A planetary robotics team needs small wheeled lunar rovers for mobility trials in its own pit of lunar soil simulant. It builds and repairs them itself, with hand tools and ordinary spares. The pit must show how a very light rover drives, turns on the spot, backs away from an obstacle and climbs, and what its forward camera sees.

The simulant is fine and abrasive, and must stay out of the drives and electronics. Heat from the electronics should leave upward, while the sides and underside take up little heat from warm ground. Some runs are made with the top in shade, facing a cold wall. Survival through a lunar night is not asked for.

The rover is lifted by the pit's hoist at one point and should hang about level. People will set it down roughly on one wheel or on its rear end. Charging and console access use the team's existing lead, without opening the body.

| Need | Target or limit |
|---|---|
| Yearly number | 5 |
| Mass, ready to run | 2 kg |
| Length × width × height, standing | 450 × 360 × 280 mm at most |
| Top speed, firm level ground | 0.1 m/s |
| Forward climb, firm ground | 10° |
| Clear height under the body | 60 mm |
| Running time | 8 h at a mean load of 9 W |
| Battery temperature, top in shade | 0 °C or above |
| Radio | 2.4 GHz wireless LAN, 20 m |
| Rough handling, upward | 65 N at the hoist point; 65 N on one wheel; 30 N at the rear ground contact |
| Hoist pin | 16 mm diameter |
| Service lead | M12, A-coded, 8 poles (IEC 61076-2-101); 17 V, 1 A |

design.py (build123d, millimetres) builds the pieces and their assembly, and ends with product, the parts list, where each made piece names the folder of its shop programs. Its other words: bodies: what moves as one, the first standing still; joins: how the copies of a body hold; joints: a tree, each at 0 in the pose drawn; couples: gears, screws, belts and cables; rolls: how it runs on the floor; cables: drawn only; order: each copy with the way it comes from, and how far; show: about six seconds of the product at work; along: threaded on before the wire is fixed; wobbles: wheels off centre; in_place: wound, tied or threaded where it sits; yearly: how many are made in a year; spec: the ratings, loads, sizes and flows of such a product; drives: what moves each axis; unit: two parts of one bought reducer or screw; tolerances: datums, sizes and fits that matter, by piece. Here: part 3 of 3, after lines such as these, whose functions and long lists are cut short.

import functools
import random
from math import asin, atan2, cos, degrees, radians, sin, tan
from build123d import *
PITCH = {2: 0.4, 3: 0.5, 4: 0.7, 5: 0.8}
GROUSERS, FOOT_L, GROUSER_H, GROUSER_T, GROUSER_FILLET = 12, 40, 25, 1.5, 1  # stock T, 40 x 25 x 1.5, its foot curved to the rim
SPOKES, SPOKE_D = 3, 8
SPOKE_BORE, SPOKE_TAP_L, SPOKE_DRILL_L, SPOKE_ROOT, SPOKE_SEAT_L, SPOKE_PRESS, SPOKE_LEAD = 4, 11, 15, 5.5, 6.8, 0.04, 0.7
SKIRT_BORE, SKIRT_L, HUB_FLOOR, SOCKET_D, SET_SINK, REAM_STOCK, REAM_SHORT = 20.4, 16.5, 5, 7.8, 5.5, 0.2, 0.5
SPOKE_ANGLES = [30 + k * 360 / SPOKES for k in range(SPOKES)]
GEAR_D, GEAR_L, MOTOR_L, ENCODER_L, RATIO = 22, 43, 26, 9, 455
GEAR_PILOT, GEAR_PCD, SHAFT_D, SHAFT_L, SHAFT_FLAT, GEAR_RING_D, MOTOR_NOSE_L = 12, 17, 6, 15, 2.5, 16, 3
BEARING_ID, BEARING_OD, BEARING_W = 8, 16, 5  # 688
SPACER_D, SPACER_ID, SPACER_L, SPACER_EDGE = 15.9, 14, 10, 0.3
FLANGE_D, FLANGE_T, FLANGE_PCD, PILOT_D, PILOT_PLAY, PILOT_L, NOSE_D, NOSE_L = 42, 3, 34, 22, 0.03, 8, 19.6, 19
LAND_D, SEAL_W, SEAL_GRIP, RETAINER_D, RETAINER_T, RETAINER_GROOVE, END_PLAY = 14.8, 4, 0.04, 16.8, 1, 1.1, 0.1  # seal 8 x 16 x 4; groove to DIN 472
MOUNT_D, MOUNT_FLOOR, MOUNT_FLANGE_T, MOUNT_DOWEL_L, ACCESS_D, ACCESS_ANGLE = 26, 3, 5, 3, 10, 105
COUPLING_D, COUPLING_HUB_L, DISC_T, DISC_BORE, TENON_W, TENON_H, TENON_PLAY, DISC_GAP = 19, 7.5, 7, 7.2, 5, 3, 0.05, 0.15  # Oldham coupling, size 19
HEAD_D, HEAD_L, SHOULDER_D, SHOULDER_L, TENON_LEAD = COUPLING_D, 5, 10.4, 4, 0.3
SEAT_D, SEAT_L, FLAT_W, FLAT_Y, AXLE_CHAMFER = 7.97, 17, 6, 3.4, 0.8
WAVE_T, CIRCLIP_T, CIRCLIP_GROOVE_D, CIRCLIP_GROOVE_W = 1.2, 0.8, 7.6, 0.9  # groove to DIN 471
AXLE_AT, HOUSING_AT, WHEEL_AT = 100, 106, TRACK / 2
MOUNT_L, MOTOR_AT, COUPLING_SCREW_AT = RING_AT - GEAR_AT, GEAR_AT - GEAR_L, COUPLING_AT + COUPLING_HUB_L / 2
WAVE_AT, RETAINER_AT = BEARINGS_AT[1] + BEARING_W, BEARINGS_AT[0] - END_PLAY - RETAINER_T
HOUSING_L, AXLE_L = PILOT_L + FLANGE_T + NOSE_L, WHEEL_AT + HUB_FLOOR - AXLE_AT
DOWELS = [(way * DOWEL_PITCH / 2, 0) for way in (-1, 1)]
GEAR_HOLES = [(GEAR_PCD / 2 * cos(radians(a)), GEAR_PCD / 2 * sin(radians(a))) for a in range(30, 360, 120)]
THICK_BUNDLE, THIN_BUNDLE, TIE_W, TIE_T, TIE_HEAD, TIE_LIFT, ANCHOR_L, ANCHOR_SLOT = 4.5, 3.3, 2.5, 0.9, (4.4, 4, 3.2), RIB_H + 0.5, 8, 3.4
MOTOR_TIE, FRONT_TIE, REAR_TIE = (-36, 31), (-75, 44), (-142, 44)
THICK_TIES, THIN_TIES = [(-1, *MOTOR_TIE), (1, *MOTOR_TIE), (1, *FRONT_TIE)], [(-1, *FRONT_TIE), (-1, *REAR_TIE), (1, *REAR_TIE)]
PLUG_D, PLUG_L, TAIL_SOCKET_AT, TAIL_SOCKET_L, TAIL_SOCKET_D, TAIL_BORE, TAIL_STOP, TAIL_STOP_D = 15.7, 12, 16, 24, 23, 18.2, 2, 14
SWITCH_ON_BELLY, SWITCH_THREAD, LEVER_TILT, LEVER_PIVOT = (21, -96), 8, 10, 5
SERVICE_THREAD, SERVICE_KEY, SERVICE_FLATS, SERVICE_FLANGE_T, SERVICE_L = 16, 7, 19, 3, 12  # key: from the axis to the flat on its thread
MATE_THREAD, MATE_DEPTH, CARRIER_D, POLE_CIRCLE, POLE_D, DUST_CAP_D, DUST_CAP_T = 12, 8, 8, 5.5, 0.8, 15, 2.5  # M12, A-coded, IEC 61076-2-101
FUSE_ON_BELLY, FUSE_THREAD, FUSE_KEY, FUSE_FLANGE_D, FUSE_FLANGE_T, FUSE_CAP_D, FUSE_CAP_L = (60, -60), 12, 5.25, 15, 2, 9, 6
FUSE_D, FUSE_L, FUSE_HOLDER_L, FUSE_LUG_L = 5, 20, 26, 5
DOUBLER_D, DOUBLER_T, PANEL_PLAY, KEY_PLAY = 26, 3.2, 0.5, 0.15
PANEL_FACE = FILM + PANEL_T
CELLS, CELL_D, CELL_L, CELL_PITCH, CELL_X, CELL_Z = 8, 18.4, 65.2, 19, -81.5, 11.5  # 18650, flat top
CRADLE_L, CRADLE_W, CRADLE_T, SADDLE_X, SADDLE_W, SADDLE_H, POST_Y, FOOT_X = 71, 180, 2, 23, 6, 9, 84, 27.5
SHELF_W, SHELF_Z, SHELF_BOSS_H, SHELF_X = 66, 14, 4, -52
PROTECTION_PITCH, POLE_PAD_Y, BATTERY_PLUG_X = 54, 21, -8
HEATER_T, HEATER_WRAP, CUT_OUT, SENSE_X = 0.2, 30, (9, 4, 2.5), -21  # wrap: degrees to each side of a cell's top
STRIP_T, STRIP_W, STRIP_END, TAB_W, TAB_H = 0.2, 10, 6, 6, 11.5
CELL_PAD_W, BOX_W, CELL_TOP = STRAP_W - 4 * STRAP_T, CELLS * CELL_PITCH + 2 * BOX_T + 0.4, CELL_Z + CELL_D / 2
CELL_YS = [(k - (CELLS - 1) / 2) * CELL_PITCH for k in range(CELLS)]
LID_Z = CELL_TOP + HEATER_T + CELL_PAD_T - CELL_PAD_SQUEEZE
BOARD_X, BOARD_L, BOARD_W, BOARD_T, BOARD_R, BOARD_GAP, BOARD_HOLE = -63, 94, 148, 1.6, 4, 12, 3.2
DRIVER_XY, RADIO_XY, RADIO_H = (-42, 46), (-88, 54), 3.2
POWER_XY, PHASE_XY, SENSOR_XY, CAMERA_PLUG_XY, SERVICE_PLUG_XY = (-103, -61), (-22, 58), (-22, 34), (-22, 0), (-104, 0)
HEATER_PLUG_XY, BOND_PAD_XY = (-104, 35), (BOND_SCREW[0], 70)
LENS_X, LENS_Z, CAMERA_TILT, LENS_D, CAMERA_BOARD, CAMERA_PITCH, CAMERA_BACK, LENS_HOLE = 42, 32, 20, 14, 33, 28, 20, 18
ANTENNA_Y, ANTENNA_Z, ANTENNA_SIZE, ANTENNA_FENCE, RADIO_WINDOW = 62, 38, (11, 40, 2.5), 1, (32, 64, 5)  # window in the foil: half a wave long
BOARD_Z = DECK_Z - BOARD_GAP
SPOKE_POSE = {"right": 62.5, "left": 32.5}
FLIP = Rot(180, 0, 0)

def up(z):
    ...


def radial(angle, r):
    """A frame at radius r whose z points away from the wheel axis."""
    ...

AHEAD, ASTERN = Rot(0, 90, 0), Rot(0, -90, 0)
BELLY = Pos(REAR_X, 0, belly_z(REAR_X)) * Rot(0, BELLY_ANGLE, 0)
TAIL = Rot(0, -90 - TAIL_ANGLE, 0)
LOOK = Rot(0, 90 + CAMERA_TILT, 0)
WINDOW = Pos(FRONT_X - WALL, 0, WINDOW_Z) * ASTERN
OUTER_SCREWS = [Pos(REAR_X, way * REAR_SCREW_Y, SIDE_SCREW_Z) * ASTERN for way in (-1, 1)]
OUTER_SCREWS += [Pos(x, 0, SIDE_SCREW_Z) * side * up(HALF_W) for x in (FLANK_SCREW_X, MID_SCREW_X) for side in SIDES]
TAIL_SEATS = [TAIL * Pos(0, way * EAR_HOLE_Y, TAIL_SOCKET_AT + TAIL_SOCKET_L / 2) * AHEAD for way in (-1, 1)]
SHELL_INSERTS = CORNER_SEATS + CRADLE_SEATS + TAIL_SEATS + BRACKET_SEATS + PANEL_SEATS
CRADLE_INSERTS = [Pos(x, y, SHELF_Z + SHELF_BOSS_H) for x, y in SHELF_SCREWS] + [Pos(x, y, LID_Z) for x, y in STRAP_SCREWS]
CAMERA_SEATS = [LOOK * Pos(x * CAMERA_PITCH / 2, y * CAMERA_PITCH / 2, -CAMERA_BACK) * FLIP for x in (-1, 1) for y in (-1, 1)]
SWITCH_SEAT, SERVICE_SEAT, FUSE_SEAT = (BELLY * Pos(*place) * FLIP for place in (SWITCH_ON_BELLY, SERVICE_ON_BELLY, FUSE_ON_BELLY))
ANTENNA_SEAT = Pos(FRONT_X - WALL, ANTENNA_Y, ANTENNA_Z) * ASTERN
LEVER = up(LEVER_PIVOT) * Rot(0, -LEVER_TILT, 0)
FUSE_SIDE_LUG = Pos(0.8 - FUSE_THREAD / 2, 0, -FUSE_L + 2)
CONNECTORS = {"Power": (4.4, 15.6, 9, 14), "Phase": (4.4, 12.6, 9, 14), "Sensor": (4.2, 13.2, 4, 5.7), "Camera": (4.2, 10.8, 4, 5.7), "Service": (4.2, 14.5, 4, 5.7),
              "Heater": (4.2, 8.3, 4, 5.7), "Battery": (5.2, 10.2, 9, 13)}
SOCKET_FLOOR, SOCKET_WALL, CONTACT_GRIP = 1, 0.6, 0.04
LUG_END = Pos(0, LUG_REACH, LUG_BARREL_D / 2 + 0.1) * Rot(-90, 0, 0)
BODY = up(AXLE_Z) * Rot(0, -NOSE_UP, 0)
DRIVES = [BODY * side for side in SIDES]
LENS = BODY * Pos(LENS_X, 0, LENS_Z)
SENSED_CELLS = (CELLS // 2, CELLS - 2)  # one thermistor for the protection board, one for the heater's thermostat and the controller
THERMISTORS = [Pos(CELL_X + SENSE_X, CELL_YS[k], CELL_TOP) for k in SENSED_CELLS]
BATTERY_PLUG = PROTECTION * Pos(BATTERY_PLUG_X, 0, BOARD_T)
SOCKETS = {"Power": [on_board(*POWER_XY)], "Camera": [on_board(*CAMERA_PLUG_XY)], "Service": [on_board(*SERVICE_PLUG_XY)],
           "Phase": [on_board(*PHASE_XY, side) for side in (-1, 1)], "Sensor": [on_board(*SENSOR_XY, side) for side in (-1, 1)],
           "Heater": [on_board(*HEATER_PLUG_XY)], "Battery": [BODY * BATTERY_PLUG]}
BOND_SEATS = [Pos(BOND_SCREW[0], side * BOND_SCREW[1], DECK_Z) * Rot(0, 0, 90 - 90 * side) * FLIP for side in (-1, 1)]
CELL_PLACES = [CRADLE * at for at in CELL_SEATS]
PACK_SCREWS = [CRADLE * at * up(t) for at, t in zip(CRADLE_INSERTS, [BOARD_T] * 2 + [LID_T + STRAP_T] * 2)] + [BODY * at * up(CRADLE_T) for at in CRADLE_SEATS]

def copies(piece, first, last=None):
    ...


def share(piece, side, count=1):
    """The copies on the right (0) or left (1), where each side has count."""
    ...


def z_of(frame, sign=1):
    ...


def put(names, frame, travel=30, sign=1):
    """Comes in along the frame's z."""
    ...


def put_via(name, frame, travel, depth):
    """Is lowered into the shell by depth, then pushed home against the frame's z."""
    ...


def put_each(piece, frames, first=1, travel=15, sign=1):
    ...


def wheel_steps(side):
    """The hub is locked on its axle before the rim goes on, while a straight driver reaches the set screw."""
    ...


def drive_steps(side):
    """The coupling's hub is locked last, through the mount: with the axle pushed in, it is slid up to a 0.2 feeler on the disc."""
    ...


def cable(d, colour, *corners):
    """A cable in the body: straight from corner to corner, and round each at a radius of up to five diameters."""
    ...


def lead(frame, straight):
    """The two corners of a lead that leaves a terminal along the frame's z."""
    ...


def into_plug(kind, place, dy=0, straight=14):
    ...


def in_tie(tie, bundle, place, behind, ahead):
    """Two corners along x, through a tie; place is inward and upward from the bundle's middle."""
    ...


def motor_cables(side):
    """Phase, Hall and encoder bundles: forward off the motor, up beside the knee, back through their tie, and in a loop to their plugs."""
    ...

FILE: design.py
def power_lead(colour, start, place, nest, pole):
    """Forward through both ties on the right wall, and in a loop over the pack to the power plug."""
    (rear, _), (_, front) = (in_tie((-1, *tie), THIN_BUNDLE, place, 22 + nest, 14 + nest) for tie in (REAR_TIE, FRONT_TIE))
    plug = into_plug("Power", POWER_XY, pole, 7)
    (_, y, z), inmost, back = plug[0], POWER_XY[1] + 24 + nest, REAR_TIE[0] - nest
    return cable(1.6, colour, *start, rear, front, (front[0], inmost, z), (back, inmost, z), (back, y, z), *plug)


def heater_lead(d, start, place, nest, pole):
    """Out of the battery's box, through the front tie on the left wall, and in a loop to the heater plug."""
    behind, ahead = in_tie((1, *FRONT_TIE), THICK_BUNDLE, place, 14 + nest, 5 * d + TIE_W)
    plug = into_plug("Heater", HEATER_PLUG_XY, pole, 10)
    (_, y, z), outmost, back = plug[0], HEATER_PLUG_XY[1] + 24 + nest, REAR_TIE[0] - 20 - nest
    return cable(d, "brown", *start, (start[-1][0], behind[1] - 4, start[-1][2]), behind, ahead, (ahead[0], outmost, z), (back, outmost, z), (back, y, z), *plug)


def in_box(d, colour, *corners):
    """A lead under the battery's lid, from a tab or sensor to its pad on the protection board; the corners are in the cradle."""
    pad = (SHELF_X - BATTERY_PLUG_X - 2, corners[-1][1], SHELF_Z + SHELF_BOSS_H + BOARD_T + d / 4)
    return cable(d, colour, *[(CELL_X + x, y, z) for x, y, z in (*corners, pad)])


def pole_lead(colour, side):
    """From an end strip's tab, along the rear wall."""
    x, z = -(CELL_L + STRIP_T) / 2, LID_Z - 1.6
    return in_box(1.6, colour, (x, side * (3 * CELL_PITCH - TAB_W / 2), z), (x, side * POLE_PAD_Y, z))


def front_tap(colour, side):
    """Sleeved, it lies in the groove between two cells, where heater and pad keep it."""
    y, low, high, pad_y = side * 2 * CELL_PITCH, CELL_Z + STRIP_W / 2 + 0.5, LID_Z - 1.6, side * CELL_PITCH * 0.8
    return in_box(1.6, colour, (CELL_L / 2, y, low), (-CELL_PAD_W / 2 - 2, y, low), (SENSE_X - 6, y, high), (SENSE_X - 6, pad_y, high), (-CRADLE_L / 2 - 3, pad_y, high))


def off_battery(dx, dy, straight):
    return lead(BATTERY_PLUG * Pos(dx, dy, SOCKET_FLOOR + CONNECTORS["Battery"][3]), straight)


def off_fuse_end():
    return lead(FUSE_SEAT * up(-FUSE_HOLDER_L - FUSE_LUG_L) * FLIP, 12)


def off_fuse_side():
    return lead(FUSE_SEAT * FUSE_SIDE_LUG * Pos(-0.4, 0, 1) * Rot(0, -120, 0), 16)


def off_switch(dx, dy, straight):
    return lead(SWITCH_SEAT * Pos(dx, dy, -DOUBLER_T - 16) * FLIP, straight)


def made(folder, material, finish, **more):
    return {"folder": folder, "material": material, "finish": finish, **more}


def bought(name, finish, grams=None, material=None, **more):
    return {"bought": name, "finish": finish, **({"grams": grams} if grams else {}), **({"material": material} if material else {}), **more}


def toleranced(datums, *features):
    return {"general": "ISO 2768-mK", "datums": [list(at) for at in datums], "features": list(features)}


def fit(at, band, position=None):
    return {"at": list(at), "size": band, "ra": 0.8, **({"position": position} if position else {})}


def stack_face(at):
    """A face in the bearings' axial stack."""
    return {"at": list(at), "place": 0.03}


def thread(male, d, pitch, z0, z1, x=0, y=0):
    return {"male": male, "d": d, "pitch": pitch, "from": [x, y, z0], "to": [x, y, z1]}


BLACK, WHITE, FOIL, STEEL, ALLOY = "#1e1d1c anodised", "#f0f1f5 paint", "#e8921c metal", "stainless steel", "aluminium"

RATED_TORQUE, PEAK_TORQUE = 0.8, 1.5
MOTOR = "brushless motor 22 mm, 12 V 8 W, 6 mN m, with Hall sensors"
GEARHEAD = f"planetary gearbox 22 mm, four stages, {RATIO}:1, 1.8 N m, momentarily 2.7 N m"
ENCODER = "magnetic incremental encoder 22 mm, 16 lines, 3.3 V"
SEAM_TAPE = "amber PET adhesive tape 12 mm, from the roll"
TIE = "cable tie 2.5 x 100"
CONNECTOR_NAMES = {"Power": "Micro-Fit 3.0, 4 poles, 5 A", "Phase": "Micro-Fit 3.0, 3 poles, 5 A", "Sensor": "JST GH, 8 poles", "Camera": "JST GH, 6 poles", "Service": "JST GH, 9 poles",
                   "Heater": "JST GH, 4 poles", "Battery": "XT30, 2 poles, 15 A"}
WHEEL_COUNTS = {"Hub": 1, "Rim": 1, "Spoke": SPOKES, "Spoke screw, thread lock": SPOKES, "Grouser": GROUSERS, "Rivet": 2 * GROUSERS, "Hub set screw, thread lock": 1,
                "Axle": 1, "Bearing inner ring": 2, "Wave washer": 1, "Circlip": 1, "Gearhead output": 1,
                "Drive pin": 1, "Coupling disc": 1, "Coupling hub": 1, "Coupling set screw, thread lock": 1}
SOCKET_COPIES = [(kind, n + 1) for kind, places in SOCKETS.items() for n in range(len(places))]
ON_MAIN_BOARD = [(kind, n) for kind, n in SOCKET_COPIES if kind != "Battery"]
TIE_COPIES = copies("Cable tie, thick bundle", 1, len(THICK_TIES)) + copies("Cable tie, thin bundle", 1, len(THIN_TIES))
NAMED_SIDES = list(enumerate(SPOKE_POSE))

product = {
    "name": "Two-wheeled lunar rover with a tail skid",
    "yearly": 5,
    "pieces": {
        "Body shell": made("body_shell", "PA12", "#2a2a2c plastic"),
        "Blanket": made("blanket", "PET", FOIL, flexible=True, set=True),  # sold metallised; gathered by hand on the shell
        "Radiator deck": made("radiator_deck", "aluminium 5052-H32", WHITE),
        "Deck beam": made("deck_beam", "aluminium 5052-H32", ALLOY),
        "Heat block": made("heat_block", "aluminium 6061-T6", ALLOY),
        "Lifting eye": made("lifting_eye", "aluminium 6061-T6", WHITE),
        "Eye backing plate": made("eye_backing_plate", "aluminium 6061-T6", ALLOY),
        "Rim": made("rim", "aluminium 6061-T6", BLACK),
        "Grouser": made("grouser", "aluminium 6063-T6", BLACK),
        "Spoke": made("spoke", "aluminium 6061-T6", BLACK),
        "Hub": made("hub", "aluminium 7075-T6", BLACK),
        "Axle": made("axle", "stainless steel 303", STEEL),
        "Drive housing": made("drive_housing", "aluminium 6061-T6", ALLOY),
        "Backing ring": made("backing_ring", "aluminium 6061-T6", ALLOY),
        "Motor mount": made("motor_mount", "aluminium 6061-T6", ALLOY),
        "Bearing spacer": made("bearing_spacer", "stainless steel 303", STEEL),
        "Tail socket": made("tail_socket", "aluminium 6061-T6", ALLOY),
        "Tail tube": made("tail_tube", "aluminium 6061-T6", ALLOY),
        "Tail tip": made("tail_tip", "aluminium 6061-T6", "#d9761a metal"),
        "Service panel": made("service_panel", "aluminium 5052-H32", "#f04a14 paint"),
        "Battery cradle": made("battery_cradle", "PA12", "#c9b58c plastic"),
        "Battery strap": made("battery_strap", "aluminium 5052-H32", ALLOY),
        "Battery lid": made("battery_lid", "PET", "#e8e6dc plastic"),
        "Cell pad": made("cell_pad", "foam", "dark grey plastic"),
        "Cell link": made("cell_link", "steel DC01", "nickel"),  # battery strip, sold plated
        "Cell end strip": made("cell_end_strip", "steel DC01", "nickel"),
        "Camera bracket": made("camera_bracket", "PA12", "#c9b58c plastic"),
        "Window": made("window", "acrylic", "clear"),
        "Main board": made("main_board", "FR4", "green plastic"),
        "Thermal pad": made("thermal_pad", "silicone", "#8fa6c4 plastic"),
        "Tail wrap": bought("metallised amber PET adhesive tape 25 mm, from the roll", "#d9761a metal", 2, "PET", flexible=True),
        "Edge tape": bought("silvered PET adhesive tape 16 mm, from the roll", "#e2e4ea plastic", 4.5, "PET", flexible=True),
        "Rear seam tape": bought(SEAM_TAPE, "#e67a14 metal", 0.1, "PET", flexible=True),
        "Front seam tape": bought(SEAM_TAPE, "#e67a14 metal", 0.3, "PET", flexible=True),
        "Motor stator": bought(MOTOR, "blackened steel", 42, "steel", threads=[thread(True, GEAR_RING_D, 0.5, 0, MOTOR_NOSE_L)]),
        "Motor rotor": bought(MOTOR, STEEL, 11, "steel"),
        "Gearhead": bought(GEARHEAD, STEEL, 50, "steel", threads=[thread(False, GEAR_RING_D, 0.5, -GEAR_L, MOTOR_NOSE_L + 1 - GEAR_L),
                                                                  *[thread(False, 2, PITCH[2], 0, -4.5, x, y) for x, y in GEAR_HOLES]]),
        "Gearhead output": bought(GEARHEAD, STEEL, 28, "steel"),
        "Sun pinion": bought(GEARHEAD, "brass", 0.6, "steel"),
        "Encoder": bought(ENCODER, "black plastic", 6, "PA6"),
        "Encoder magnet": bought(ENCODER, "nickel", 0.8, "steel"),
        "Coupling hub": bought("Oldham coupling hub, size 19, bore 6", ALLOY, 5.5, "aluminium", threads=[
            {"male": False, "d": 3, "pitch": PITCH[3], "from": [0, COUPLING_D / 2, COUPLING_HUB_L / 2], "to": [0, SHAFT_D / 2, COUPLING_HUB_L / 2]}]),
        "Coupling disc": bought("Oldham coupling disc, size 19, through bore, 2.2 N m, 0.2 mm offset", "black plastic", 2, "acetal (POM)"),
        "Coupling set screw, thread lock": bought("ISO4026 M3x6", "blackened steel"),
        "Drive pin": bought("ISO2338 2.5x10", STEEL),
        "Ring dowel": bought("ISO2338 2.5x10", STEEL),
        "Bearing inner ring": bought("BEARING 688", STEEL),
        "Bearing outer ring": bought("BEARING 688", STEEL),
        "Retaining ring": bought("spiral retaining ring 16 x 1, for a DIN 472 groove", STEEL, 0.6, "stainless spring steel 301", flexible=True),
        "Wave washer": bought("three-turn wave washer 8.2 x 10.8, 2 free, 20 N at 1.2, 0.75 solid", STEEL, 0.2, "stainless spring steel 301", flexible=True),
        "Circlip": bought("circlip DIN 471 8 x 0.8", STEEL, 0.2, "stainless spring steel 301", flexible=True),
        "Shaft seal": bought("shaft seal 8 x 16 x 4, spring-loaded PTFE lip", "#6b5a48 plastic", 1.2, "PTFE", flexible=True),
        "Cell": bought("lithium-ion cell 18650, flat top, 3.6 V 2.8 Ah", "#3fae49 paint", 45, "steel DC01"),
        "Insulating ring": bought("fish-paper ring for 18650 cells, self-adhesive", "#4f6b4a plastic", 0.06, "card"),
        "Protection board": bought("battery protection board 4S, 8 A, with balancer", "blue plastic", 8, "FR4"),
        "Thermistor": bought("NTC thermistor 10k", "black plastic", 0.2, "epoxy"),
        "Pack heater": bought("polyimide film heater 14.4 V 5 W, self-adhesive, with a 45 C thermal cut-out", "#c77d1e plastic", 2, "polyimide", flexible=True),
        "Fuse holder": bought("panel fuse holder 5 x 20, M12 x 1 with two flats, 10 A", "black plastic", 4, "PA6",
                              threads=[thread(True, FUSE_THREAD, 1, 0, -FUSE_L / 2), thread(False, FUSE_CAP_D, 1, FUSE_FLANGE_T, FUSE_FLANGE_T - FUSE_CAP_L)]),
        "Fuse holder nut": bought("panel nut M12 x 1", "blackened steel", 2, "brass", threads=[thread(False, FUSE_THREAD, 1, 0, 3)]),
        "Fuse cap": bought("slotted cap of a panel fuse holder", "black plastic", 0.8, "PA6", threads=[thread(True, FUSE_CAP_D, 1, 0, -FUSE_CAP_L)]),
        "Fuse": bought("ceramic fuse 5 x 20, T 5 A, 150 V DC", "nickel", 1.1, "ceramic"),
        "Main switch": bought("toggle switch 28 V 6 A, with a locating peg", STEEL, 9, "brass", threads=[thread(True, SWITCH_THREAD, 0.75, -DOUBLER_T, LEVER_PIVOT)]),
        "Switch nut": bought("panel nut M8 x 0.75", "nickel", 1.5, "brass", threads=[thread(False, SWITCH_THREAD, 0.75, 0, 3.5)]),
        "Lever cap": bought("toggle lever cap", "#141214 plastic", 0.8, "TPE"),
        "Service connector": bought("circular panel socket M12, A-coded, 8 poles, 30 V 2 A, front mount M16 x 1.5 with a flat", "#1e1d1c metal", 14, "brass",
                                    threads=[thread(True, SERVICE_THREAD, 1.5, 0, -SERVICE_L), thread(False, MATE_THREAD, 1, SERVICE_FLANGE_T, SERVICE_FLANGE_T - MATE_DEPTH)]),
        "Connector nut": bought("panel nut M16 x 1.5", "nickel", 2.8, "brass", threads=[thread(False, SERVICE_THREAD, 1.5, 0, 3)]),
        "Dust cap": bought("screw plug for an M12 socket", "black plastic", 0.8, "PA6", threads=[thread(True, MATE_THREAD, 1, 0, 2 - MATE_DEPTH)]),
        "Camera": bought("camera module 5 MP, SPI, M12 lens, 5 V 0.6 W", "black plastic", 16, "FR4"),
        "Antenna": bought("self-adhesive PIFA antenna 2.4 GHz, 40 x 11 x 2.5, with a U.FL lead", "black plastic", 2, "polyimide"),
        "Radio module": bought("wireless LAN module ESP32-WROOM-32UE, 3.3 V 0.8 W", "nickel", 2.5, "FR4"),
        "Charge regulator": bought("buck-boost charging module for 4 lithium-ion cells in series, 16.8 V, set to 0.8 A", "black plastic", 4, "FR4"),
        **{f"{kind} {part}": bought(f"{part} {name}", "#eee8d8 plastic" if "JST" in name else "black plastic", 0.7, "PA6")
           for kind, name in CONNECTOR_NAMES.items() for part in ("socket", "plug")},
        **{f"Cable tie, {size} bundle": bought(TIE, "white plastic", 0.12, "PA6", flexible=True) for size in ("thick", "thin")},
        "Bond lug": bought("ring terminal M3, crimped, 0.25 mm2", "nickel", 0.3, "brass"),
        "Rivet": bought("blind rivet ISO 15977 4.8 x 8, black", "#2a2826 paint", 0.55, "aluminium", set=True),
        "Eye spacer": bought("spacer 10 x 5.3 x 5", WHITE, 0.8, "aluminium"),
        "Board spacer": bought("spacer 6 x 3.2 x 12", ALLOY, 0.65, "aluminium"),
        "Beam spacer": bought("spacer 6 x 3.2 x 11", BLACK, 0.6, "aluminium"),
        "Eye washer": bought("ISO7089 M5", WHITE),
        "Eye screw, thread lock": bought("ISO7380 M5x20", WHITE),
        "Spoke screw, thread lock": bought("ISO7380 M5x10", STEEL),
        "Outer screw, thread lock": bought("ISO7380 M4x8", "#8a887c metal"),
        "Housing screw, thread lock": bought("ISO10642 M3x12", STEEL),
        "Hub set screw, thread lock": bought("ISO4026 M4x6", "blackened steel"),
        "Screw M2, thread lock": bought("ISO4762 M2x6", STEEL),
        "Screw M3x6, thread lock": bought("ISO4762 M3x6", STEEL),
        "Screw M3x8, thread lock": bought("ISO4762 M3x8", STEEL),
        "Panel screw, thread lock": bought("ISO4762 M3x6", "blackened steel"),
        "Deck screw, thread lock": bought("wafer head socket screw M3 x 6", WHITE, 0.5, STEEL, threads=[thread(True, 3, PITCH[3], 0, -6)]),
        "Board screw, thread lock": bought("wafer head socket screw M3 x 20", WHITE, 1.2, STEEL, threads=[thread(True, 3, PITCH[3], 0, -20)]),
        "Nut M3": bought("ISO4032 M3", STEEL),
        "Clinch nut M4": bought("CLINCH M4", STEEL),
        "Insert M2": bought("INSERT M2x4", "brass"),
        "Insert M3": bought("INSERT M3x4", "brass"),
    },
    "bodies": {"body": ["Body shell-1"],
               **{f"{name} wheel": [c for piece, count in WHEEL_COUNTS.items() for c in share(piece, side, count)] for side, name in NAMED_SIDES},
               **{f"{name} rotor": [f"{part}-{side + 1}" for part in ("Motor rotor", "Sun pinion", "Encoder magnet")] for side, name in NAMED_SIDES}},
    "joins": [
        # Only tape, screws and panel nuts hold the blanket; the tape peels off for service, and is renewed.
        ["Edge tape-1", "Radiator deck-1", "glue"], *[[c, "Blanket-1", "glue"] for c in ("Edge tape-1", *copies("Rear seam tape", 1, 2), *copies("Front seam tape", 1, 2))],
        *[[c, "Body shell-1", "glue"] for c in copies("Backing ring", 1, 2)],  # epoxy takes up the play of its square, with a bar through both rings
        *[[c, "Body shell-1", "glue"] for c in ("Window-1", "Tail tube-1")],  # polyurethane, which also seals
        *[[c, "Tail tube-1", "glue"] for c in ("Tail socket-1", "Tail tip-1", "Tail wrap-1")],
        *[[c, f"{into}-{side + 1}", "press"] for side in (0, 1) for piece, count, into in (("Spoke", SPOKES, "Hub"), ("Drive pin", 1, "Axle"), ("Ring dowel", len(DOWELS), "Backing ring"))
          for c in share(piece, side, count)],
        *[[f"Thermistor-{n + 1}", f"Cell-{k + 1}", "glue"] for n, k in enumerate(SENSED_CELLS)], ["Cell pad-1", "Battery lid-1", "glue"], ["Antenna-1", "Body shell-1", "glue"],
        *[[c, f"Cell-{n + 1}", "glue"] for n in range(CELLS) for c in (f"Insulating ring-{n + 1}", "Pack heater-1")],
        *[[c, "Body shell-1", "tie"] for c in TIE_COPIES],
        *[[f"Heat block-{n}", "Radiator deck-1", "glue"] for n in (1, 2)],  # filled epoxy
        *[[f"Thermal pad-{n}", f"Heat block-{n}", "glue"] for n in (1, 2)],  # they stick by their own tack
        *[[c, "Radiator deck-1", "press"] for c in copies("Clinch nut M4", 1, len(OUTER_SCREWS))],
        # Inserts are knurled, and melted in
        *[[c, "Body shell-1", "press"] for c in copies("Insert M3", 1, len(SHELL_INSERTS))],
        *[[f"Insert M3-{len(SHELL_INSERTS) + k + 1}", "Battery cradle-1", "press"] for k in range(len(CRADLE_INSERTS))],
        *[[c, "Camera bracket-1", "press"] for c in copies("Insert M2", 1, len(CAMERA_SEATS))],
        *[[f"Shaft seal-{n}", f"Drive housing-{n}", "press"] for n in (1, 2)],
        # Motor, gearhead and encoder come from their maker as one unit
        *[[f"{a}-{n}", f"{b}-{n}", "press"] for n in (1, 2) for a, b in (("Sun pinion", "Motor rotor"), ("Encoder magnet", "Motor rotor"), ("Encoder", "Motor stator"))],
        *[[f"Cell link-{n + 1}", c, "weld"] for n in range(3) for c in copies("Cell", 2 * n + 1, 2 * n + 4)],  # spot welds
        *[[f"Cell end strip-{n + 1}", c, "weld"] for n in range(2) for c in copies("Cell", 6 * n + 1, 6 * n + 2)],
        *[[f"{kind} socket-{n}", "Main board-1", "solder"] for kind, n in ON_MAIN_BOARD], ["Radio module-1", "Main board-1", "solder"], ["Charge regulator-1", "Main board-1", "solder"],
        ["Battery socket-1", "Protection board-1", "solder"],
        *[[f"{kind} plug-{n}", f"{kind} socket-{n}", "press"] for kind, n in SOCKET_COPIES],  # held by their contacts and latches, and pulled by hand
        ["Lever cap-1", "Main switch-1", "press"],
    ],
    "joints": [{"name": f"{name} {part}", "type": "hinge", "on": "body", "moves": f"{name} {part}", "at": list((DRIVES[side] * up(at)).position), "axis": [0, 1, 0]}
               for side, name in NAMED_SIDES for part, at in (("wheel", WHEEL_AT), ("rotor", MOTOR_AT))],
    "couples": [{"follows": f"{name} rotor", "drive": f"{name} wheel", "ratio": RATIO, "between": share("Sun pinion", side) + share("Gearhead output", side), "unit": True}
                for side, name in NAMED_SIDES],
    # The peak is 0.9 A: there each bridge's comparator clears a latch, which switches the bridge off for the rest of that PWM period, without the controller.
    # Only the weight holds the tail down: 1.2 N m on Earth, 0.2 on the Moon. Reverse is limited by pitch, and has all of that torque: the wheels run under speed control,
    # and when the gyro reads the nose dipping by 3 degrees the controller stops them and sets the tail down. A slope too steep for that is climbed forward, after a turn on the spot.
    "drives": [{"joint": f"{name} wheel", "by": share("Motor stator", side) + share("Motor rotor", side), "rated": RATED_TORQUE, "peak": PEAK_TORQUE, "speed": 54, "brake": False}
               for side, name in NAMED_SIDES],
    # The wheels run true, but on a hard floor the axle rises and falls by 4 mm from grouser to grouser
    "rolls": {"along": [1, 0, 0], "wobbles": True, "wheels": [[f"{name} wheel", *share("Rim", side), *share("Grouser", side, GROUSERS)] for side, name in NAMED_SIDES]},
    # Cells: four pairs in series; the two cells of a pair are welded in parallel, like pole to like pole.
    # Supply rails
    #   14.4 V (12 to 16.8): cells 4S2P 5.6 Ah > protection board > battery plug > 5 A fuse > main switch > power plug
    #   charging, 17 V 1 A: service connector > service plug > 1.5 A resettable fuse > blocking diode > charge regulator, 16.8 V 0.8 A > power plug > orange lead > battery side of the switch
    #   motor rail 14.4 V, 2 A peak: transistor Q2, opened by the controller or by the watchdog after 1 s
    #   heater rail 14.4 V, 0.4 A: 0.75 A resettable fuse > heater plug > cut-out > pack heater > transistor Q4, which the thermostat U16 closes under 5 C and opens over 10 C
    #   5 V 2 A (U1): Hall sensors, camera.  3.3 V 2 A (U2): controller, radio, inertial unit, encoders.  1.9 V (U3): controller core
    # Loads
    #   right and left motor: bridges U8 and U9, 2.5 A, an enable for each phase, limited to 0.9 A > phase plugs > red bundles
    #   motor currents: shunts > amplifiers > controller's analogue inputs
    #   Hall sensors and encoders: controller timer inputs < sensor plugs < blue and grey bundles
    #   camera: SPI < camera plug.  Antenna < coaxial lead < radio module.  Deck: bond lugs < green leads < ground
    #   Thermistor-1 (a twin lead) and the three sleeved cell taps > protection board.  Thermistor-2 (a twin lead) > heater plug > U16 and the controller's analogue input
    #   a hung controller: U5 opens the motor rail after 1 s, and U15 gives it a power-on reset after 1 to 3 s, again and again until it runs
    #   service connector: dead without a charger; console and reset reach the controller through 1k each
    # The harness is tied to the shell alone. Each lead to the main board has a loop that reaches it while the deck stands in its rests, sockets upward; unplugged, the deck is free.
    "cables": [
        *motor_cables(-1), *motor_cables(1),
        pole_lead("red", -1), pole_lead("black", 1), front_tap("yellow", -1), front_tap("green", 1),
        in_box(1.6, "white", (-CELL_L / 2 - STRIP_T, 0, LID_Z - 2), (-CRADLE_L / 2 - 3, 0, LID_Z - 2)),
        in_box(1, "black", (SENSE_X - 3, CELL_YS[SENSED_CELLS[0]], CELL_TOP + 0.8), (-CRADLE_L / 2 - 3, CELL_YS[SENSED_CELLS[0]], CELL_TOP + 0.8)),
        cable(1.6, "red", *off_battery(0, -2.5, 24), *off_fuse_end()[::-1]),
        cable(1.6, "red", *off_fuse_side(), (-222, -76, 56), *off_switch(-0.8, -2.5, 10)[::-1]),
        power_lead("red", off_switch(0, 2.5, 13), (0, 0.85), 2.5, 1.5), power_lead("orange", off_switch(0.8, -2.5, 7), (-0.74, -0.42), 5, -4.5),
        power_lead("black", [*off_battery(0, 2.5, 9), (REAR_TIE[0] - 22, 2.5, 40)], (0.74, -0.42), 0, 4.5),
        cable(THIN_BUNDLE, "grey", *lead(SERVICE_SEAT * up(PANEL_FACE - SERVICE_L) * FLIP, 14), (-205, 80, 52), in_tie((1, *REAR_TIE), THIN_BUNDLE, (0, 0), 24, 0)[0],
              in_tie((1, *FRONT_TIE), THICK_BUNDLE, (-0.6, 0), 0, 18)[1], (-57, -22, 40), (-134, -22, 38), (-134, 0, 40), *into_plug("Service", SERVICE_PLUG_XY, 0, 13)),
        heater_lead(1.3, lead(Pos(CELL_X + SENSE_X + 2, CELL_YS[-1] + CUT_OUT[1] / 2, CELL_TOP + 1.5) * Rot(-90, 0, 0), 12), (1.55, -0.4), 0, 1.2),
        heater_lead(1, [*lead(THERMISTORS[1] * Pos(-2, 1.5, 0.8) * Rot(-90, 0, 0), 4), *[(CELL_X + SENSE_X - dx, y, CELL_TOP + 1.5) for dx, y in ((6, 60), (6, 70), (2.5, 75), (2.5, 84))]], (1.6, 0.75), 2, -1.2),
        cable(2.2, "purple", *lead(Pos(LENS_X, 0, LENS_Z) * LOOK * up(-CAMERA_BACK - 5) * FLIP, 10), (8, -74, 22), (-14, -74, 22), (-14, -20, 22), *into_plug("Camera", CAMERA_PLUG_XY, 0, 20)),
        cable(1.1, "black", *lead(ANTENNA_SEAT * up(ANTENNA_SIZE[2]), 12), (0, 70, 48), (-154, 70, 48), (-154, 47, 48), *lead(Pos(*RADIO_XY, BOARD_Z - BOARD_T - RADIO_H) * Pos(6, -7) * FLIP, 8)[::-1]),
        *[cable(1.2, "green", lead(at * LUG_END, 0)[0], (BOND_PAD_XY[0], side * BOND_PAD_XY[1], (at * LUG_END).position.Z), (BOND_PAD_XY[0], side * BOND_PAD_XY[1], BOARD_Z))
          for side, at in zip((-1, 1), BOND_SEATS)],
    ],
    "order": [
        {"put": ["Body shell-1"]},
        *put_each("Insert M3", [BODY * at for at in SHELL_INSERTS], travel=8),
        *[step for side, name in NAMED_SIDES for step in (
            {"group": f"{name} ring", "steps": [{"put": share("Backing ring", side)}, put(share("Ring dowel", side, len(DOWELS)), DRIVES[side])]},
            put_via(f"@{name} ring", DRIVES[side] * FLIP, 14, 110))],
        put("Window-1", BODY * WINDOW), put("Antenna-1", BODY * ANTENNA_SEAT, 15),
        {"put": ["Tail socket-1"], "path": [z_of(BODY * TAIL_SEATS[0]), [TAIL_SOCKET_L * v for v in z_of(BODY * TAIL, -1)], [110 * v for v in z_of(BODY)]]},
        put("Tail tube-1", BODY * TAIL, 90), put(copies("Screw M3x8, thread lock", 1, 2), BODY * TAIL_SEATS[0]), put("Tail tip-1", BODY * TAIL),
        *drive_steps(0), *drive_steps(1),
        {"group": "camera", "steps": [{"put": ["Camera bracket-1"]}, put(copies("Insert M2", 1, 4), LENS * LOOK, sign=-1),
                                      put("Camera-1", LENS * LOOK, sign=-1), put(copies("Screw M2, thread lock", 7, 10), LENS * LOOK, sign=-1)]},
        put_via("@camera", BODY * ASTERN, 12, 70), put(copies("Screw M3x8, thread lock", 3, 4), BODY),
        put("Fuse holder-1", BODY * FUSE_SEAT, 35), put("Fuse holder nut-1", BODY * BELLY, 35),
        {"put": ["Blanket-1"], "in_place": "wound"},  # the flat cross is slipped over the tail, and its flaps are folded up by hand
        put("Service panel-1", BODY * BELLY, sign=-1), put(copies("Panel screw, thread lock", 1, 2), BODY * BELLY, sign=-1),
        put("Service connector-1", BODY * SERVICE_SEAT), put("Connector nut-1", BODY * BELLY, 12), put("Dust cap-1", BODY * SERVICE_SEAT),
        put("Main switch-1", BODY * BELLY, 20), put("Switch nut-1", BODY * BELLY, sign=-1),
        {"group": "battery", "steps": [
            {"group": "cells", "steps": [{"put": copies("Cell", 1, CELLS)}, *put_each("Insulating ring", CELL_PLACES), put(["Cell link-1", "Cell link-3"], BODY * AHEAD),
                                         put(["Cell link-2", *copies("Cell end strip", 1, 2)], BODY * ASTERN), put(["Pack heater-1", *copies("Thermistor", 1, 2)], BODY)]},
            {"group": "lid", "steps": [{"put": ["Battery lid-1"]}, put("Cell pad-1", BODY, sign=-1)]},
            {"put": ["Battery cradle-1"]}, put(copies("Insert M3", len(SHELL_INSERTS) + 1, len(SHELL_INSERTS + CRADLE_INSERTS)), BODY),
            put("Protection board-1", BODY), put([*copies("Screw M3x6, thread lock", 1, 2), "Battery socket-1"], BODY),
            put("@cells", BODY), put("@lid", BODY), put("Battery strap-1", BODY), put(copies("Screw M3x6, thread lock", 3, 4), BODY)]},
        put("@battery", BODY, 90), put(copies("Screw M3x6, thread lock", len(CRADLE_INSERTS) + 1, len(PACK_SCREWS)), BODY), put("Battery plug-1", BODY),
        {"put": TIE_COPIES, "in_place": "tied"},
        {"group": "deck", "steps": [
            {"group": "board", "steps": [{"put": ["Main board-1"]}, put([*(f"{kind} socket-{n}" for kind, n in ON_MAIN_BOARD), "Radio module-1", "Charge regulator-1"], BODY, sign=-1)]},
            {"put": ["Radiator deck-1"]},
            *put_each("Clinch nut M4", [BODY * at for at in OUTER_SCREWS], sign=-1),
            put("Deck beam-1", BODY, sign=-1), put("Eye backing plate-1", BODY, sign=-1), put(copies("Eye spacer", 1, 2), BODY), put("Lifting eye-1", BODY),
            put(copies("Eye washer", 1, 2), BODY), put(copies("Eye screw, thread lock", 1, 2), BODY, 60),
            put([*copies("Board screw, thread lock", 1, 6), *copies("Deck screw, thread lock", 3, 4)], BODY),
            put([*copies("Board spacer", 1, 4), *copies("Beam spacer", 1, 2), *copies("Heat block", 1, 2), *copies("Bond lug", 1, 2)], BODY, sign=-1),
            put(copies("Thermal pad", 1, 2), BODY, sign=-1),
            put("@board", BODY, sign=-1), put(copies("Nut M3", 1, 8), BODY, sign=-1),
            put([f"{kind} plug-{n}" for kind, n in ON_MAIN_BOARD], BODY, sign=-1)]},  # plugged while the finished deck stands in the shell's rests
        put("@deck", BODY, 40), put(copies("Deck screw, thread lock", 1, 2), BODY),
        *put_each("Outer screw, thread lock", [BODY * at for at in OUTER_SCREWS]),
        put("Lever cap-1", BODY * SWITCH_SEAT * LEVER), put("Edge tape-1", BODY, 70),
        *[put(share("Rear seam tape", side) + share("Front seam tape", side), DRIVES[side]) for side in (0, 1)],
        {"put": ["Tail wrap-1"], "in_place": "wound"}, put("Fuse-1", BODY * FUSE_SEAT), put("Fuse cap-1", BODY * FUSE_SEAT),
        *wheel_steps(0), *wheel_steps(1),
    ],
    "show": [{"move": {"roll": 260}, "seconds": 2.6}, {"move": {"right wheel": 90, "left wheel": -90}, "seconds": 1.7}, {"move": {"roll": 0}, "seconds": 2.6}],
    # The registers keep the gearhead within 0.1 of the axle. The outer rings float by 0 to 0.5; the wave washer has 1.1 to 1.6 of room.
    # The coupling's disc has 0.2 of room more than that float, so each tenon bears over 2 mm at least. The seal is 0.05 to 0.08 tight in its seat.
    "tolerances": {
        "Drive housing": toleranced([(0, FLANGE_PCD / 2, PILOT_L), ((PILOT_D - PILOT_PLAY) / 2, 0, PILOT_L / 2)],
                                    fit(((PILOT_D - PILOT_PLAY) / 2, 0, PILOT_L / 2), "h7"), fit((0, 0, HOUSING_L / 2), "H7", 0.03), fit((0, 0, HOUSING_L - SEAL_W / 2), "H8", 0.05),
                                    stack_face(((BEARING_OD + LAND_D) / 4, 0, WAVE_AT - HOUSING_AT)), stack_face(((BEARING_OD + RETAINER_D) / 4, 0, RETAINER_AT - HOUSING_AT))),
        "Motor mount": toleranced([(0, FLANGE_PCD / 2, MOUNT_L), (PILOT_D / 2, 0, MOUNT_L - 2)],
                                  fit((PILOT_D / 2, 0, MOUNT_L - 2), "H7"), fit((GEAR_PILOT / 2, 0, MOUNT_FLOOR / 2), "H7", 0.03)),
        "Bearing spacer": toleranced([(SPACER_ID / 2 + SPACER_EDGE, 0, 0)], stack_face((SPACER_ID / 2 + SPACER_EDGE, 0, SPACER_L))),
        "Axle": toleranced([(SHOULDER_D / 2 - 0.5, 0, HEAD_L + SHOULDER_L)], fit((BEARING_ID / 2, 0, HEAD_L + SPACER_L), "h6"), fit((SEAT_D / 2, 0, AXLE_L - FLAT_W / 4), "h6"),
                           stack_face(((BEARING_ID + CIRCLIP_GROOVE_D) / 4, 0, WAVE_AT + WAVE_T + CIRCLIP_T - AXLE_AT))),
        "Hub": toleranced([(0, 0, HUB_FLOOR)], fit((0, 0, -HUB_FLOOR), "H7"), *[fit(radial(a, BEARING_ID).position, "H7") for a in SPOKE_ANGLES]),
        "Spoke": toleranced([(SPOKE_BORE / 2 + 0.5, 0, 0)], fit(((SOCKET_D + SPOKE_PRESS) / 2, 0, SPOKE_SEAT_L / 2), "h7"))},
    # Rough handling: three times the rover's weight on the eye, or on one wheel, and six times its share on the tail.
    "spec": {"grams": 2000, "volts": 14.4, "watts": 9, "run_hours": 8, "hot": {"Pack heater-1": 45},
             "loads": [{"on": "Lifting eye-1", "newtons": 65, "way": [0, 0, 1]}, {"on": "Rim-1", "newtons": 65, "way": [0, 0, 1]}, {"on": "Tail tip-1", "newtons": 30, "way": [0, 0, 1]},
                       *[{"joint": f"{name} wheel", "newton_metres": PEAK_TORQUE} for name in SPOKE_POSE]]},
}
